Subject: Cheese slicer board for our kitchen range

Hello,

We sell kitchenware to households and small delicatessens, and our customers keep asking for a cheese slicer board: a table board with its own cutting wire, for soft and semi-hard cheese and butter. We expect to sell 50,000 a year. It belongs in the middle of our range, so cost matters, but it must look and feel solid.

It should take blocks up to 80 mm wide, 60 mm high and 120 mm long, and cut right through to the bottom. One hand steadies the cheese and the other does the cutting. With the block in the middle of the board, a firm cheese resists with about 25 N. The hand should need no more than 10 N for that. Slice thickness is judged by eye. The cutter has to stay open by itself while the cheese is placed. The board must carry 100 N, spread by the cheese.

Closed, it has to fit a drawer space of 270 x 270 mm, 30 mm high, and weigh no more than 600 g. It must not slide on a smooth worktop or scratch it.

It is washed by hand, often left wet, and touches food, so the materials must meet EU Regulation 1935/2004. Crumbs must not jam it. Wires wear out: the user must be able to tighten or replace one at home without tools.

We have presses, lathes, milling machines, welding, polishing, woodworking and plastics moulding in house, and regular suppliers for castings, rubber, wire goods, springs and fasteners.

Kind regards,
Purchasing, kitchenware

# The design

## What the cut asks for

The cheese pushes back with 25 N at the middle of the board, and the hand may give 10 N. The cutter therefore needs a leverage of at least 2.5. I rate it for a 30 N cut to leave a margin.

The wire must stay taut through the whole swing and finish below the board's surface. An 80 x 60 mm block must pass inside the arm. The drawer limits the length of the lever, and 600 g limits the board.

## Four choices that set the layout

| Choice | Option | At the brief's limits | Result |
|---|---|---|---|
| Motion | Frame pressed straight down | The hand gives the full 25 N | Loses |
| | Arm hinged at the rear | 25 x 46 / 182 = 6.3 N | Chosen |
| Board | Solid polyethylene, 220 x 132 x 21 mm | 610 cm³ x 0.95 = 580 g before any cutter | Loses |
| | Folded 1 mm stainless sheet | 222 mm² x 220 mm x 7.7 g/cm³ = 376 g | Chosen |
| Wire ends | One on the board, one on the arm | The board carries the tension, and an anchor 1 mm off the axis can change the wire's path by about 1.8 mm | Loses |
| | Both on the arm | Constant length, no tension in the board | Chosen |
| Tension | Stiff arm | The wire stretches only 0.25 mm at 70 N, so that much permanent stretch slackens it | Loses |
| | Springy arm | The same stretch costs about 2 N | Chosen |

A coil spring would also keep the tension, but it adds a piece and a place for crumbs.

## A board cut nearly in two

The deck is 220 mm long and flat over 121 mm. Its sides turn down, bulge outward and return as 32 mm flanges. The ends are open for rinsing and let the arm's hinge leg in.

A 2 mm slot crosses the deck 71.5 mm from one end, leaving 148.5 mm for the block. It runs down both sides to 9.5 mm above the underside. The metal below that joins the two parts of the deck.

The hinge axis lies 10 mm below the deck's surface and 46 mm behind its middle. Closed, the wire rests on the slot's front end, at least 9.7 mm below the surface, so no skin of cheese is left.

## An arm that is also the spring

The arm is a U of 6 mm rod. One leg is the hinge pin and the other carries the handle. The legs stand 141 mm apart and reach 92 mm past the wire. The bends start 8.5 mm beyond the board's end.

With an 80 x 60 mm block in the middle, its far top corner passes 111 mm from the axis. The nearest metal on the wire's line, the tension screw's head, starts at 131 mm.

- **Stiffness:** the legs close by (2 x 92³/3 + 92² x 141) / (E x I) = 0.14 mm per newton. Drawing them in by 9.5 mm gives about 70 N.
- **Stress:** 70 N x 92 mm / 21.2 mm³ = 304 MPa. I estimate 390 MPa in the 30 N cut, and about 480 MPa inside the bends. Cold-drawn 304 yields at 690 MPa or more; annealed rod would take a set.
- **5 mm rod:** 70 N x 92 mm / 12.3 mm³ = 524 MPa, and about 630 inside the bends, before any cut. That leaves too little below 690, so it loses.
- **8 mm rod:** it adds about 57 g and is three times as stiff, so 1 mm of wire stretch costs 23 N instead of 7 N.

The pivot leg's bend is made 3.4 degrees open and the free leg's 2.8, so that the wire runs near the slot's middle once it is tight.

## Keeping the wire in a 2 mm slot

The 0.5 mm wire has 0.75 mm on each side. The hinge leg turns in 6.3 mm holes, loose to let crumbs out (to be tested), in two ears 53 mm apart over their outer faces. A cross pin in the leg runs between one ear and a hood with 0.2 mm on each side.

At the slot's front end the wire can wander 0.3 x 112 / 53 + 0.2 = 0.83 mm. That is slightly more than its room, so at the extreme the slot's edge guides it. The wire's rear end never leaves the slot, so it cannot miss.

The same pin lands on a ledge of the bracket when the arm is 135 degrees open. The arm is then past upright and its weight holds it there.

The feet stand 55.5 mm from the board's middle, so that the arm's fall does not tip the empty board. By estimate, an arm let go upright brings 1.2 N x 32 mm = 38 N·mm to the stop, and tipping the board takes 5.2 N x 8.2 mm = 43 N·mm. With the feet 44.5 mm out it would take only 5.2 N x 2.7 mm = 14 N·mm, and a firm cut would ask the other hand for about 19 N instead of 13. The flat underside lets their 9 mm pads stand (121 - 9) / 2 = 56 mm out at most.

## Tightening with the handle

The wire's loop sits in a groove on the hinge leg's nose. Its ball sits in the head of an M6 screw that passes through the arm's flattened tip. The handle is the nut. Two flats on the screw stop it turning, so the user simply twists the handle.

At 70 N the head still stands 1.5 mm off the flat. That reserve takes up stretch, and brings a new wire to about 80 N. Turned home, head and handle clamp the flat. Short of that, tension holds the handle square up to about 7 N on it: 70 N x 5 mm = 350 N·mm, against about 325 from the hand and the wire at 6.3 N.

## Materials and processes at 50,000 a year

| Piece | Material | Process | What it asks of the shape |
|---|---|---|---|
| Base | Stainless 430 | Progressive die, slot sawn afterwards | One thickness, 2 mm inside radii; the slot crosses the bends, so it is sawn in the formed piece |
| Pivot bracket | Stainless 430, 2 mm | Progressive die | Generous bearing holes, notches at the bends, half-sheared pegs |
| Arm | Stainless 304, cold drawn | Bent, tip flattened, trimmed and pierced, hinge leg machined | One bend radius, 12 mm |
| Cutting wire | Stainless spring steel 301 | Cut and looped | Loop passes the leg's nose |
| Tension screw | Stainless 304 | Headed, thread rolled, flats and window milled | Thread ends short of the head |
| Handle plug | Stainless 304 | Turned in one chucking | Recess and thread open at the bearing face |
| Handle tube | Stainless 304 | Sawn from stock tube | Square ends |
| Handle cap | Stainless 304 | Blanked from strip | Flat disc |
| Feet | EPDM rubber | Compression moulded | Barb small enough to strip out |

Nothing is plated or painted. Bought parts are the ISO 8752 spring pin, 3 x 12 mm, an oval crimp sleeve and a 2.5 mm swage ball.

## Order of assembly

1. Slide the bracket onto the arm's hinge leg and press in the cross pin, with the leg supported on both sides of the bracket.
2. Slide both into the board's open end, drop the bracket's pegs into the flange and make three spot welds.
3. Push in the feet.
4. Weld cap and plug to the handle tube.
5. Put the screw through the flat. Drop the wire's loop through the slot, hook it on the nose, and seat the ball.
6. Screw on the handle until the wire is taut.

## Check against the brief

| Target | Verdict |
|---|---|
| Block 80 x 60 x 120 mm | Met: corner at 111 mm, room to 131 mm; 148.5 mm of deck |
| Cuts right through | Met: wire at least 9.7 mm below the surface; 25 N spread over 80 mm bows it up by about 6 mm |
| Hand force 10 N at most | Met, with 25 N as the peak: 6.3 N with the push at the block's middle, and at most 25 x 63 / 182 = 8.7 N, as the wire passes the block's far top corner and the cut is longest |
| Stays open | To be tested; rests on its stop at 135 degrees, and by estimate an arm let go upright brings 38 N·mm, where tipping the empty board takes 43 |
| 100 N on the board | To be tested; the 1 mm deck is held only along its two sides |
| 270 x 270 x 30 mm | Met: 242 x 243.5 x 23 mm, closed |
| 600 g | Met: about 530 g |
| No sliding or scratching | To be tested; rubber feet |
| Regulation 1935/2004 | To be tested; stainless steel and EPDM |
| Often left wet | Not shown; the bracket's lap must be sealed, then the whole board tried wet for rust |
| Crumbs do not jam it | To be tested; 0.3 mm hinge play, open underside |
| Wire tightened and changed without tools | Met: by the handle |
| Mid-range cost | Not costed |
| Looks and feels solid | To be judged on a sample |

Weak spots, all still open:

- The handle overhangs the feet. In a 25 N cut the other hand must press on the block, or the board tips: with about 13 N as the wire passes the block's far top corner and about 5 N at the end, less the cheese's weight. The brief has one hand steady the cheese, but not how hard: ask the buyer whether it may press so, or widen the underside and the feet's stance.
- About 30 N on the handle, on food that won't part, bends the arm for good. It takes a thicker rod, or a load limit that the buyer agrees to.
- Closed, the handle is 3.5 mm above the table, so the hand presses from above. If the handle overhangs the table's edge, an estimated 6 N begins to kink the wire on the slot's end. The board needs a rest for the arm itself.
- With the arm open, a push of under 1 N on the handle tips the empty board, and so can an arm that is thrown open. If the board is held, the stop's ledge begins to yield at an estimated 24 N. Feet that stand further back, a smaller opening angle and a stronger ledge have to be worked out; the angle alone would still leave the push under 1 N.
- A wire stretched by 2 to 3 mm runs off the slot's middle and needs the hinge play to run free. Beyond that it must be changed, and the instructions must say so.
- If the handle is not turned home, it can tilt by up to 7 degrees when pressed with more than about 7 N, which a firm, tall block can ask for. The handle needs a wider seat than the 10 mm flat.
- The lap under the bracket can hold water until it is sealed, which isn't in the model yet.

Before release, the feet's stance must be tried with a 25 N cut, one hand on the block, and with the arm dropped open.

design.py (build123d, millimetres) builds the pieces and their assembly, and ends with product, the parts list, where each made piece names the folder of its shop programs. Its other words: bodies: what moves as one, the first standing still; joins: how the copies of a body hold; joints: a tree, each at 0 in the pose drawn; holds_by: the pair that keeps a setting, or hand, or load; stops: copies that meet at the end of a range; order: each copy with the way it comes from, and how far; show: about six seconds of the product at work; comes_out: pulls right out; in_place: wound, tied or threaded where it sits; carries: the load of its use; yearly: how many are made in a year; spec: the ratings, loads, sizes and flows of such a product.

FILE: design.py
"""Wire cheese slicer: a folded stainless board, and a U-shaped arm that carries a taut wire."""
from math import atan, cos, degrees, radians, sin, sqrt, tan

from build123d import *


# Base: x across, y along, z up from its underside
LENGTH, WIDTH, HEIGHT, SHEET = 220, 132, 21, 1
CORNER_R, CORNER_ANGLE = 3, 60  # outside radius and turn, above and below each bulged side
LAND = 1.1  # straight between a corner and the bulge
FLANGE, FLANGE_R = 32, 10
SLOT_W, SLOT_Y, SLOT_BOTTOM = 2, 38.5, 9.5
FOOT_X, FOOT_Y, FOOT_HOLE = 55.5, 101, 4  # as far out as the flat underside takes the pads, so that a dropped arm doesn't tip it
CORNER = radians(CORNER_ANGLE)
BULGE_R = (HEIGHT / 2 - CORNER_R * (1 - cos(CORNER)) - LAND * sin(CORNER)) / cos(CORNER)
DECK_HALF = WIDTH / 2 - CORNER_R * sin(CORNER) - LAND * cos(CORNER) - BULGE_R * (1 - sin(CORNER))

# Foot
PAD_D, PAD_H, PAD_R = 9, 2, 0.8
BARB_D, BARB_H, BARB_LEAD, BARB_TIP = 5.2, 3.5, 1, 3.8

# Arm: origin where the wire crosses the pivot axis, x along the wire, y along the legs
PIVOT_X, PIVOT_H = -46, 11  # in the base
OPEN = 135  # degrees from level
ROD, SPAN, REACH, BEND_R = 6, 141, 92, 12
TIP = 10  # the free leg's length past the wire
# The cold-drawn U is the wire's spring: the screw draws its legs 9.5 mm together, for 70 N of tension.
# It is rated for a 30 N cut, 8 N at the handle; about 30 N there, on food that won't part, would bend it for good.
# The pivot leg's bend stands the wider open, so that the wire still runs clear in the slot with the screw drawn home.
SPRING = 3.4, 2.8  # degrees that the pivot leg's and the free leg's bend stand open when slack
FLAT_L, FLAT_W, FLAT_T = 18, 10, 0.4 * ROD
SPREAD, RUNOUT = 1.96 * ROD, 1.2 * ROD  # the flat's width before it is trimmed, and its blend into the rod
KEY_L, KEY_W, KEY_R = 7.2, 4.8, 1  # hole in the flat, which keeps the screw from turning
NOSE, NOSE_LEAD = 3, 1  # the pivot leg's length past the wire, and its chamfer
GROOVE_D, GROOVE_W = 5, 0.8  # the wire's loop swivels in it
PIN_D, PIN_BORE, PIN_L, PIN_REACH = 3, 1.8, 12, 8  # ISO 8752 stop pin, and its tip from the leg's axis

# Tension screw: origin on the head's shoulder, shank along +z
HEAD_D, HEAD_L, HEAD_R = 7, 7, 0.6
TAKE_UP = 1.5  # travel left at working tension; all of it brings a new wire to 80 N, and clamps the handle
NECK_L, NECK_LEAD, FLATS = 3.5, 1, 4.5  # two flats run from the head to the tip
THREAD, PITCH, SCREW_L, SCREW_CHAMFER = 6, 1, 22, 0.6  # ISO 261 M6 x 1
THREAD_BLANK, THREAD_START = THREAD - 0.65 * PITCH, NECK_L + NECK_LEAD + PITCH  # the thread is rolled
WINDOW_W, WINDOW_H, FLOOR, SLIT_W = 4.6, 3, 1.5, 0.6  # the wire's ball goes in from one side
SEAT_D, MOUTH_D = 1.8, 2.6  # the ball's seat in the window's floor; it flares, so that the wire swings 20 degrees

# Cutting wire, in the arm's frame: a loop round the pivot leg, and a ball in the screw
WIRE = 0.5
LOOP_D, LOOP_ANGLE, LOOP_BEND = 6.4, 40, 2  # inside diameter, slant of its sides, radius into the sleeve
STRANDS = 0.55  # from the wire to its tail
SLEEVE_L, SLEEVE_T, BALL_D = 3, 1.1, 2.5  # as swaged
SLANT, LOOP_R = radians(LOOP_ANGLE), (LOOP_D + WIRE) / 2
LOOP_SIDE = (LOOP_R * cos(SLANT) - STRANDS / 2 - LOOP_BEND * (1 - cos(SLANT))) / sin(SLANT)
SLEEVE_X = sqrt((LOOP_D - GROOVE_D) ** 2 - STRANDS**2) / 2 + (LOOP_R + LOOP_BEND) * sin(SLANT) + LOOP_SIDE * cos(SLANT)
BALL_X = SPAN - FLAT_T / 2 - TAKE_UP - HEAD_L + FLOOR + sqrt(BALL_D**2 - SEAT_D**2) / 2

# Handle: origin on the face that bears on the arm
HANDLE_D, HANDLE_L, EDGE = 14, 80, 0.4
WALL, CAP_T = 1, 1
PLUG_L, COLLAR, PLUG_PLAY, PLUG_LEAD = 28, 1, 0.3, 0.5
RECESS_D, RECESS_L = 7.5, 5  # room for the screw's neck
TAP_L, CORE_L, DRILL_POINT = 22, 25, 118  # a blind hole, so that no water gets into the tube
CONE = 1 / 2 / tan(radians(DRILL_POINT / 2))  # depth of a drill's point for each mm across
BORE, TUBE_L = HANDLE_D - 2 * WALL, HANDLE_L - COLLAR - CAP_T

# Pivot bracket: origin on the flange, under the arm's origin
STRIP, STRIP_R, EAR_TOP, EAR_R = 2, 2, 6, 4.5
BRACKET_X, EAR_Y = (-8, 11), (3, 56)  # its edges, and the outer faces of its two ears
PIVOT_HOLE = 6.3
END_PLAY = 0.2  # on each side of the stop pin
HOOD_L, HOOD_X, HOOD_R = 30, 6.5, 1  # rear wall, bent over the leg as far as x
RELIEF_W, RELIEF_X, RELIEF_H = 2.5, -3.5, 5  # notches at the wall's root
PEG_D, PEG_H, PEG_HOLE, PEGS = 3, 0.9, 3.1, [(4, 16), (4, 43)]  # they set the bracket square to the slot
EAR_H = PIVOT_H - SHEET
# The stop pin runs between the near ear and the hood, which keeps the wire in the middle of the slot,
# and lands on a ledge of the hood's wall
LEDGE_H, LEDGE_Y, LEDGE_L = EAR_H - PIN_D / 2, EAR_Y[0] + STRIP + END_PLAY, PIN_D + END_PLAY
PIN_Y = LEDGE_Y + PIN_D / 2
PIN_PLACE = Rot(0, OPEN, 0) * Pos(PIN_L - PIN_REACH, PIN_Y) * Rot(0, -90, 0)  # in the arm; level when the arm is open

DIP = degrees(atan((PIVOT_H - WIRE / 2 - SLOT_BOTTOM) / (WIDTH / 2 - PIVOT_X)))  # of the shut arm, below level
FEET = [(x, y) for y in (-FOOT_Y, FOOT_Y) for x in (-FOOT_X, FOOT_X)]


def make_base():
    with BuildPart() as base:
        with BuildSketch(Plane.XZ):
            with BuildLine():
                deck = Line((0, HEIGHT), (DECK_HALF, HEIGHT))
                upper = JernArc(deck @ 1, deck % 1, CORNER_R, -CORNER_ANGLE)
                land = PolarLine(upper @ 1, LAND, -CORNER_ANGLE)
                bulge = JernArc(land @ 1, land % 1, BULGE_R, 2 * CORNER_ANGLE - 180)
                land = PolarLine(bulge @ 1, LAND, CORNER_ANGLE - 180)
                lower = JernArc(land @ 1, land % 1, CORNER_R, -CORNER_ANGLE)
                Polyline(lower @ 1, (0, 0), deck @ 0)
            make_face()
            mirror(about=Plane.YZ)
            offset(amount=-SHEET, mode=Mode.SUBTRACT)
            Rectangle(WIDTH - 2 * FLANGE, HEIGHT, mode=Mode.SUBTRACT)
        extrude(amount=LENGTH / 2, both=True)
        fillet(base.edges().filter_by(Axis.Z), FLANGE_R)
        # The slot runs half way down both sides
        with BuildSketch(Plane.XY.offset(SLOT_BOTTOM)):
            with Locations((0, SLOT_Y)):
                Rectangle(2 * WIDTH, SLOT_W)
        extrude(amount=HEIGHT, mode=Mode.SUBTRACT)
        with Locations(*FEET):
            Hole(FOOT_HOLE / 2, SHEET)
        with Locations((PIVOT_X, SLOT_Y)), Locations(*PEGS):
            Hole(PEG_HOLE / 2, SHEET)
    return base.part


def make_foot():
    with BuildPart() as foot:
        with BuildSketch(Plane.XZ):
            with BuildLine():
                top = SHEET + BARB_H
                Polyline((0, -PAD_H), (PAD_D / 2, -PAD_H), (PAD_D / 2, 0), (FOOT_HOLE / 2, 0),
                         (FOOT_HOLE / 2, SHEET), (BARB_D / 2, SHEET), (BARB_D / 2, top - BARB_LEAD),
                         (BARB_TIP / 2, top), (0, top), close=True)
            make_face()
        revolve()
        fillet(foot.edges().sort_by(Axis.Z)[0], PAD_R)
    return foot.part


def make_bracket():
    """Two ears that carry the pivot leg, and a hood that guides and stops its pin"""
    (rear, front), (near, far) = BRACKET_X, EAR_Y
    outside, top = STRIP_R + STRIP, EAR_H + EAR_TOP
    behind = (Align.MAX, Align.MAX, Align.MIN)
    with BuildPart() as bracket:
        with BuildSketch(Plane.XZ.offset(-LEDGE_Y)):
            with BuildLine():
                FilletPolyline((RELIEF_X, 0), (rear, 0), (rear, top), (HOOD_X, top), radius=outside)
                offset(amount=STRIP, side=Side.RIGHT)
            make_face()
        extrude(amount=-HOOD_L)
        with Locations((front, LEDGE_Y + LEDGE_L, LEDGE_H)):
            Box(far, far, top, align=behind, mode=Mode.SUBTRACT)
        fillet(bracket.edges().filter_by(Axis.Z).group_by(Axis.X)[-1], HOOD_R)
        with Locations((front, LEDGE_Y + RELIEF_W)):
            Box(far, far, RELIEF_H, align=behind, mode=Mode.SUBTRACT)
        with BuildPart():
            with BuildSketch(Plane.YZ.offset(rear)):
                with BuildLine():
                    FilletPolyline((near, top), (near, 0), (far, 0), (far, top), radius=outside)
                    offset(amount=STRIP, side=Side.LEFT)
                make_face()
            channel = extrude(amount=front - rear)
            fillet(channel.edges().filter_by(Axis.Y).group_by(Axis.Z)[-1], EAR_R)
            with Locations((RELIEF_X, LEDGE_Y + HOOD_L + RELIEF_W)):
                Box(far, far, RELIEF_H, align=behind, mode=Mode.SUBTRACT)
        with Locations(Plane.XZ * Pos(0, EAR_H)):
            Hole(PIVOT_HOLE / 2)
        # Two pegs are half sheared out of the floor
        with Locations(*PEGS):
            Cylinder(PEG_D / 2, 2 * PEG_H)
            with Locations((0, 0, STRIP)):
                Hole(PEG_D / 2, PEG_H)
    return bracket.part


def make_arm():
    flat_end = FLAT_L - TIP
    with BuildPart() as arm:
        # The free leg's tip is pressed flat, trimmed, and pierced for the screw's neck
        with BuildSketch(Plane.XZ.offset(-flat_end - RUNOUT)):
            with Locations((SPAN, 0)):
                Circle(ROD / 2)
        with BuildSketch(Plane.XZ.offset(-flat_end)):
            with Locations((SPAN, 0)):
                Rectangle(FLAT_T, SPREAD)
        loft()
        extrude(arm.faces().sort_by(Axis.Y)[0], FLAT_L)
        with BuildSketch(Plane.YZ.offset(SPAN)):
            with Locations((FLAT_L - TIP, 0)):
                SlotOverall(2 * FLAT_L, FLAT_W)
            with Locations((flat_end + RUNOUT, 0)):
                Rectangle(2 * RUNOUT, FLAT_W)
            RectangleRounded(KEY_L, KEY_W, KEY_R, mode=Mode.SUBTRACT)
        extrude(amount=ROD, both=True, mode=Mode.INTERSECT)
        with BuildLine():
            FilletPolyline((0, -NOSE), (0, REACH), (SPAN, REACH), (SPAN, flat_end + RUNOUT), radius=BEND_R)
        with BuildSketch(Plane.XZ.offset(NOSE)):
            Circle(ROD / 2)
        sweep()
        # The nose stands free beyond its ear, so the wire's loop slips over it with the arm in place
        chamfer(arm.edges().filter_by(GeomType.CIRCLE).sort_by_distance((0, -NOSE, 0))[0], NOSE_LEAD)
        with BuildSketch():
            with Locations((ROD / 2, 0)):
                Rectangle(ROD - GROOVE_D, GROOVE_W)
        revolve(axis=Axis.Y, mode=Mode.SUBTRACT)
        with Locations(PIN_PLACE):
            Hole(PIN_D / 2, 2 * ROD)
    return arm.part


def make_pin():
    with BuildPart() as pin:
        with BuildSketch():
            Circle(PIN_D / 2)
            Circle(PIN_BORE / 2, mode=Mode.SUBTRACT)
        extrude(amount=PIN_L)
    return pin.part


def make_wire():
    with BuildPart() as wire:
        with BuildLine(Plane.XZ):
            span = Line((BALL_X + BALL_D / 2, 0), (SLEEVE_X, 0))
            bend = JernArc(span @ 1, span % 1, LOOP_BEND, LOOP_ANGLE)
            side = PolarLine(bend @ 1, LOOP_SIDE, 180 + LOOP_ANGLE)
            loop = JernArc(side @ 1, side % 1, LOOP_R, -180 - 2 * LOOP_ANGLE)
            side = PolarLine(loop @ 1, LOOP_SIDE, -LOOP_ANGLE)
            bend = JernArc(side @ 1, side % 1, LOOP_BEND, LOOP_ANGLE)
            PolarLine(bend @ 1, SLEEVE_L, 0)
        with BuildSketch(Plane.YZ.offset(BALL_X + BALL_D / 2)):
            Circle(WIRE / 2)
        sweep()
    return wire.part


def make_sleeve():
    """Closes the wire's loop"""
    with BuildPart() as sleeve:
        with BuildSketch(Plane.YZ):
            SlotCenterToCenter(STRANDS, SLEEVE_T, rotation=90)
            SlotCenterToCenter(STRANDS, WIRE, rotation=90, mode=Mode.SUBTRACT)
        extrude(amount=SLEEVE_L)
    return sleeve.part


def make_ball():
    """Swivels in the screw's head"""
    with BuildPart() as ball:
        Sphere(BALL_D / 2)
        Hole(WIRE / 2)
    return ball.part


def make_screw():
    with BuildPart() as screw:
        with BuildSketch(Plane.XZ):
            with BuildLine():
                r, blank, major, floor = HEAD_D / 2, THREAD_BLANK / 2, THREAD / 2, FLOOR - HEAD_L
                Polyline((0, floor), (SEAT_D / 2, floor), (MOUTH_D / 2, -HEAD_L), (r, -HEAD_L), (r, NECK_L),
                         (blank, NECK_L + NECK_LEAD), (blank, THREAD_START), (major, THREAD_START),
                         (major, SCREW_L - SCREW_CHAMFER), (major - SCREW_CHAMFER, SCREW_L), (0, SCREW_L), close=True)
            make_face()
        revolve()
        fillet(screw.faces().sort_by(Axis.Z)[0].outer_wire().edges(), HEAD_R)
        with BuildSketch():
            Circle(HEAD_D)
            Rectangle(HEAD_D + 1, FLATS, mode=Mode.SUBTRACT)
        extrude(amount=SCREW_L, mode=Mode.SUBTRACT)
        # A blind window for the ball, and a slit that lets the wire into the seat
        with BuildSketch(Plane.YZ.offset(WINDOW_H / 2)):
            with Locations((0, floor + WINDOW_H / 2)):
                SlotOverall(WINDOW_W, WINDOW_H)
        extrude(amount=-HEAD_D, mode=Mode.SUBTRACT)
        with Locations((0, 0, -HEAD_L)):
            Box(HEAD_D, SLIT_W, FLOOR, align=(Align.CENTER, Align.CENTER, Align.MIN), mode=Mode.SUBTRACT)
    return screw.part


def make_plug():
    """The handle's nut; its collar is welded to the tube"""
    body, core = (BORE - PLUG_PLAY) / 2, THREAD - PITCH
    with BuildPart() as plug:
        with BuildSketch(Plane.XZ):
            with BuildLine():
                Polyline((RECESS_D / 2, 0), (HANDLE_D / 2, 0), (HANDLE_D / 2, COLLAR), (body, COLLAR), (body, PLUG_L),
                         (0, PLUG_L), (0, CORE_L + core * CONE), (core / 2, CORE_L), (core / 2, TAP_L), (THREAD / 2, TAP_L),
                         (THREAD / 2, RECESS_L + (RECESS_D - THREAD) * CONE), (RECESS_D / 2, RECESS_L), close=True)
            make_face()
        revolve()
        chamfer(plug.faces().sort_by(Axis.Z)[0].outer_wire().edges(), EDGE)
        chamfer(plug.faces().sort_by(Axis.Z)[-1].outer_wire().edges(), PLUG_LEAD)
    return plug.part


def make_tube():
    with BuildPart() as tube:
        with BuildSketch():
            Circle(HANDLE_D / 2)
            Circle(BORE / 2, mode=Mode.SUBTRACT)
        extrude(amount=TUBE_L)
    return tube.part


def make_cap():
    """Lies on the tube's end, welded and polished flush"""
    with BuildPart() as cap:
        with BuildSketch():
            Circle(HANDLE_D / 2)
        extrude(amount=CAP_T)
        fillet(cap.edges().sort_by(Axis.Z)[-1], EDGE)
    return cap.part


ON_BASE = Pos(0, 0, PAD_H)
ON_ARM = ON_BASE * Pos(PIVOT_X, SLOT_Y, PIVOT_H) * Rot(0, -OPEN, 0)
ON_HANDLE = ON_ARM * Pos(SPAN + FLAT_T / 2, 0, 0) * Rot(0, 90, 0)  # square to the leg, in line with the wire

if __name__ == "__main__":
    foot = make_foot()
    assembly = Compound(children=[
        ON_BASE * make_base(),  # Base-1
        *[ON_BASE * Pos(x, y) * foot for x, y in FEET],  # Foot
        ON_BASE * Pos(PIVOT_X, SLOT_Y, SHEET) * make_bracket(),  # Pivot bracket-1
        ON_ARM * make_arm(),  # Arm-1
        ON_ARM * PIN_PLACE * make_pin(),  # Stop pin-1
        ON_ARM * make_wire(),  # Cutting wire-1
        ON_ARM * Pos(SLEEVE_X, 0, STRANDS / 2) * make_sleeve(),  # Loop sleeve-1
        ON_ARM * Pos(BALL_X, 0) * Rot(0, 90, 0) * make_ball(),  # Ball end-1
        ON_HANDLE * Pos(0, 0, -FLAT_T - TAKE_UP) * Rot(0, 0, -90) * make_screw(),  # Tension screw-1
        ON_HANDLE * make_plug(),  # Handle plug-1
        ON_HANDLE * Pos(0, 0, COLLAR) * make_tube(),  # Handle tube-1
        ON_HANDLE * Pos(0, 0, HANDLE_L - CAP_T) * make_cap(),  # Handle cap-1
    ])

OUTWARD = [cos(radians(OPEN)), 0, sin(radians(OPEN))]  # along the wire, toward the handle
INWARD = [-v for v in OUTWARD]
FOOT_COPIES = [f"Foot-{n + 1}" for n in range(len(FEET))]
SHUT = OPEN + DIP
UNSCREW = SCREW_L - TAKE_UP - FLAT_T - RECESS_L  # until the handle is off its thread

product = {
    "name": "Wire cheese slicer",
    "yearly": 50000,
    "pieces": {
        "Base": {"folder": "base", "material": "stainless steel 430", "finish": "brushed stainless steel"},
        "Foot": {"folder": "foot", "material": "rubber EPDM", "finish": "black rubber"},
        "Pivot bracket": {"folder": "pivot_bracket", "material": "stainless steel 430", "finish": "stainless steel"},
        # The rod is cold drawn to a yield of 690 MPa or more; annealed 304 would take a set
        "Arm": {"folder": "arm", "material": "stainless steel 304", "finish": "polished stainless steel"},
        "Stop pin": {"bought": "spring pin ISO 8752 3 x 12, hardened stainless", "material": "stainless steel 420",
                     "finish": "stainless steel"},
        "Cutting wire": {"folder": "cutting_wire", "material": "stainless spring steel 301", "finish": "stainless steel"},
        "Loop sleeve": {"bought": "oval crimp sleeve for 0.5 mm wire", "material": "stainless steel 304", "finish": "stainless steel"},
        "Ball end": {"bought": "swage ball 2.5 for 0.5 mm wire", "material": "stainless steel 304", "finish": "stainless steel"},
        "Tension screw": {"folder": "tension_screw", "material": "stainless steel 304", "finish": "polished stainless steel",
                          "threads": [{"male": True, "d": THREAD, "pitch": PITCH,
                                       "from": [0, 0, THREAD_START], "to": [0, 0, SCREW_L]}]},
        "Handle plug": {"folder": "handle_plug", "material": "stainless steel 304", "finish": "brushed stainless steel",
                        "threads": [{"male": False, "d": THREAD, "pitch": PITCH,
                                     "from": [0, 0, RECESS_L], "to": [0, 0, TAP_L]}]},
        "Handle tube": {"folder": "handle_tube", "material": "stainless steel 304", "finish": "brushed stainless steel"},
        "Handle cap": {"folder": "handle_cap", "material": "stainless steel 304", "finish": "brushed stainless steel"},
    },
    "bodies": {
        "board": ["Base-1", "Pivot bracket-1", *FOOT_COPIES],
        "arm": ["Arm-1", "Stop pin-1", "Cutting wire-1", "Loop sleeve-1", "Ball end-1", "Tension screw-1"],
        "handle": ["Handle plug-1", "Handle tube-1", "Handle cap-1"],
    },
    "joins": [
        ["Pivot bracket-1", "Base-1", "weld"],  # three spot welds along the rear flange's open edge, made with an offset electrode
        *[[copy, "Base-1", "snap"] for copy in FOOT_COPIES],
        ["Stop pin-1", "Arm-1", "press"],
        ["Loop sleeve-1", "Cutting wire-1", "crimp"],
        ["Ball end-1", "Cutting wire-1", "crimp"],
        ["Cutting wire-1", "Arm-1", "linked"],  # the loop in its groove
        ["Ball end-1", "Tension screw-1", "linked"],  # the tension holds the ball in its seat
        ["Handle cap-1", "Handle tube-1", "weld"],  # laser weld round the rim
        ["Handle plug-1", "Handle tube-1", "weld"],  # laser weld round the collar
    ],
    "joints": [
        {"name": "cut", "type": "hinge", "on": "board", "moves": "arm", "at": list(ON_ARM.position),
         "axis": [0, 1, 0], "range": [0, SHUT], "holds_by": "hand"},
        # At 0 the wire is at working tension, and the screw's head still stands TAKE_UP off the flat. The free leg
        # springs with the handle, 1.5 mm further in or 9.5 mm out until the wire is slack; here it stands still
        {"name": "tension", "type": "screw", "on": "arm", "moves": "handle", "at": list(ON_HANDLE.position),
         "axis": OUTWARD, "pitch": PITCH, "range": [0, 360 * UNSCREW / PITCH], "comes_out": True,
         "holds_by": ["Handle plug-1", "Arm-1"]},
    ],
    "stops": [
        {"joint": "cut", "at": 0, "between": ["Stop pin-1", "Pivot bracket-1"]},
        # The slot's end bears the arm's weight. Pressed on, the wire gives 1.8 mm under 7 N, three quarters of what would
        # kink it, and the handle lands on the table
        {"joint": "cut", "at": SHUT, "between": ["Cutting wire-1", "Base-1"]},
        {"joint": "tension", "at": 0, "between": ["Handle plug-1", "Arm-1"]},
    ],
    "order": [
        # The pin is pressed in on the bench: the leg lies in V-blocks on both sides of the bracket, which hangs loose on it
        {"group": "hinge", "steps": [
            {"put": ["Arm-1"]},
            {"put": ["Pivot bracket-1"], "from": [0, -1, 0], "travel": 65},
            {"put": ["Stop pin-1"], "from": [1, 0, 0], "travel": 30},
        ]},
        {"put": ["Base-1"]},
        {"put": ["@hinge"], "path": [[0, 0, 1.5], [0, 90, 0]]},
        {"put": FOOT_COPIES, "from": [0, 0, -1], "travel": 10},
        {"put": ["Tension screw-1"], "from": INWARD, "travel": 30},
        {"group": "wire", "steps": [
            {"put": ["Cutting wire-1"]},
            {"put": ["Loop sleeve-1"], "from": OUTWARD, "travel": SPAN},
            {"put": ["Ball end-1"], "from": OUTWARD, "travel": 10},
        ]},
        # The loop goes down through the slot and over the leg's nose, then the ball into the screw's window
        {"put": ["@wire"], "in_place": "threaded"},
        {"group": "handle", "steps": [
            {"put": ["Handle tube-1"]},
            {"put": ["Handle cap-1"], "from": OUTWARD, "travel": 10},
            {"put": ["Handle plug-1"], "from": INWARD, "travel": 20},
        ]},
        {"put": ["@handle"], "from": OUTWARD, "travel": 25},
    ],

    "show": [
        {"move": {"cut": 90}, "seconds": 1.2},
        {"move": {"cut": SHUT}, "seconds": 1.3},
        {"move": {"cut": 75}, "seconds": 0.9},
        {"move": {"cut": SHUT}, "seconds": 1.3},
        {"move": {"cut": 0}, "seconds": 1.5},
    ],
    "carries": [{"on": ["Base-1"], "newtons": 100}],  # on the deck: the cheese, the hand that holds it, and the wire's push
    "spec": {"size": [None, 245, None], "grams": 500},
}
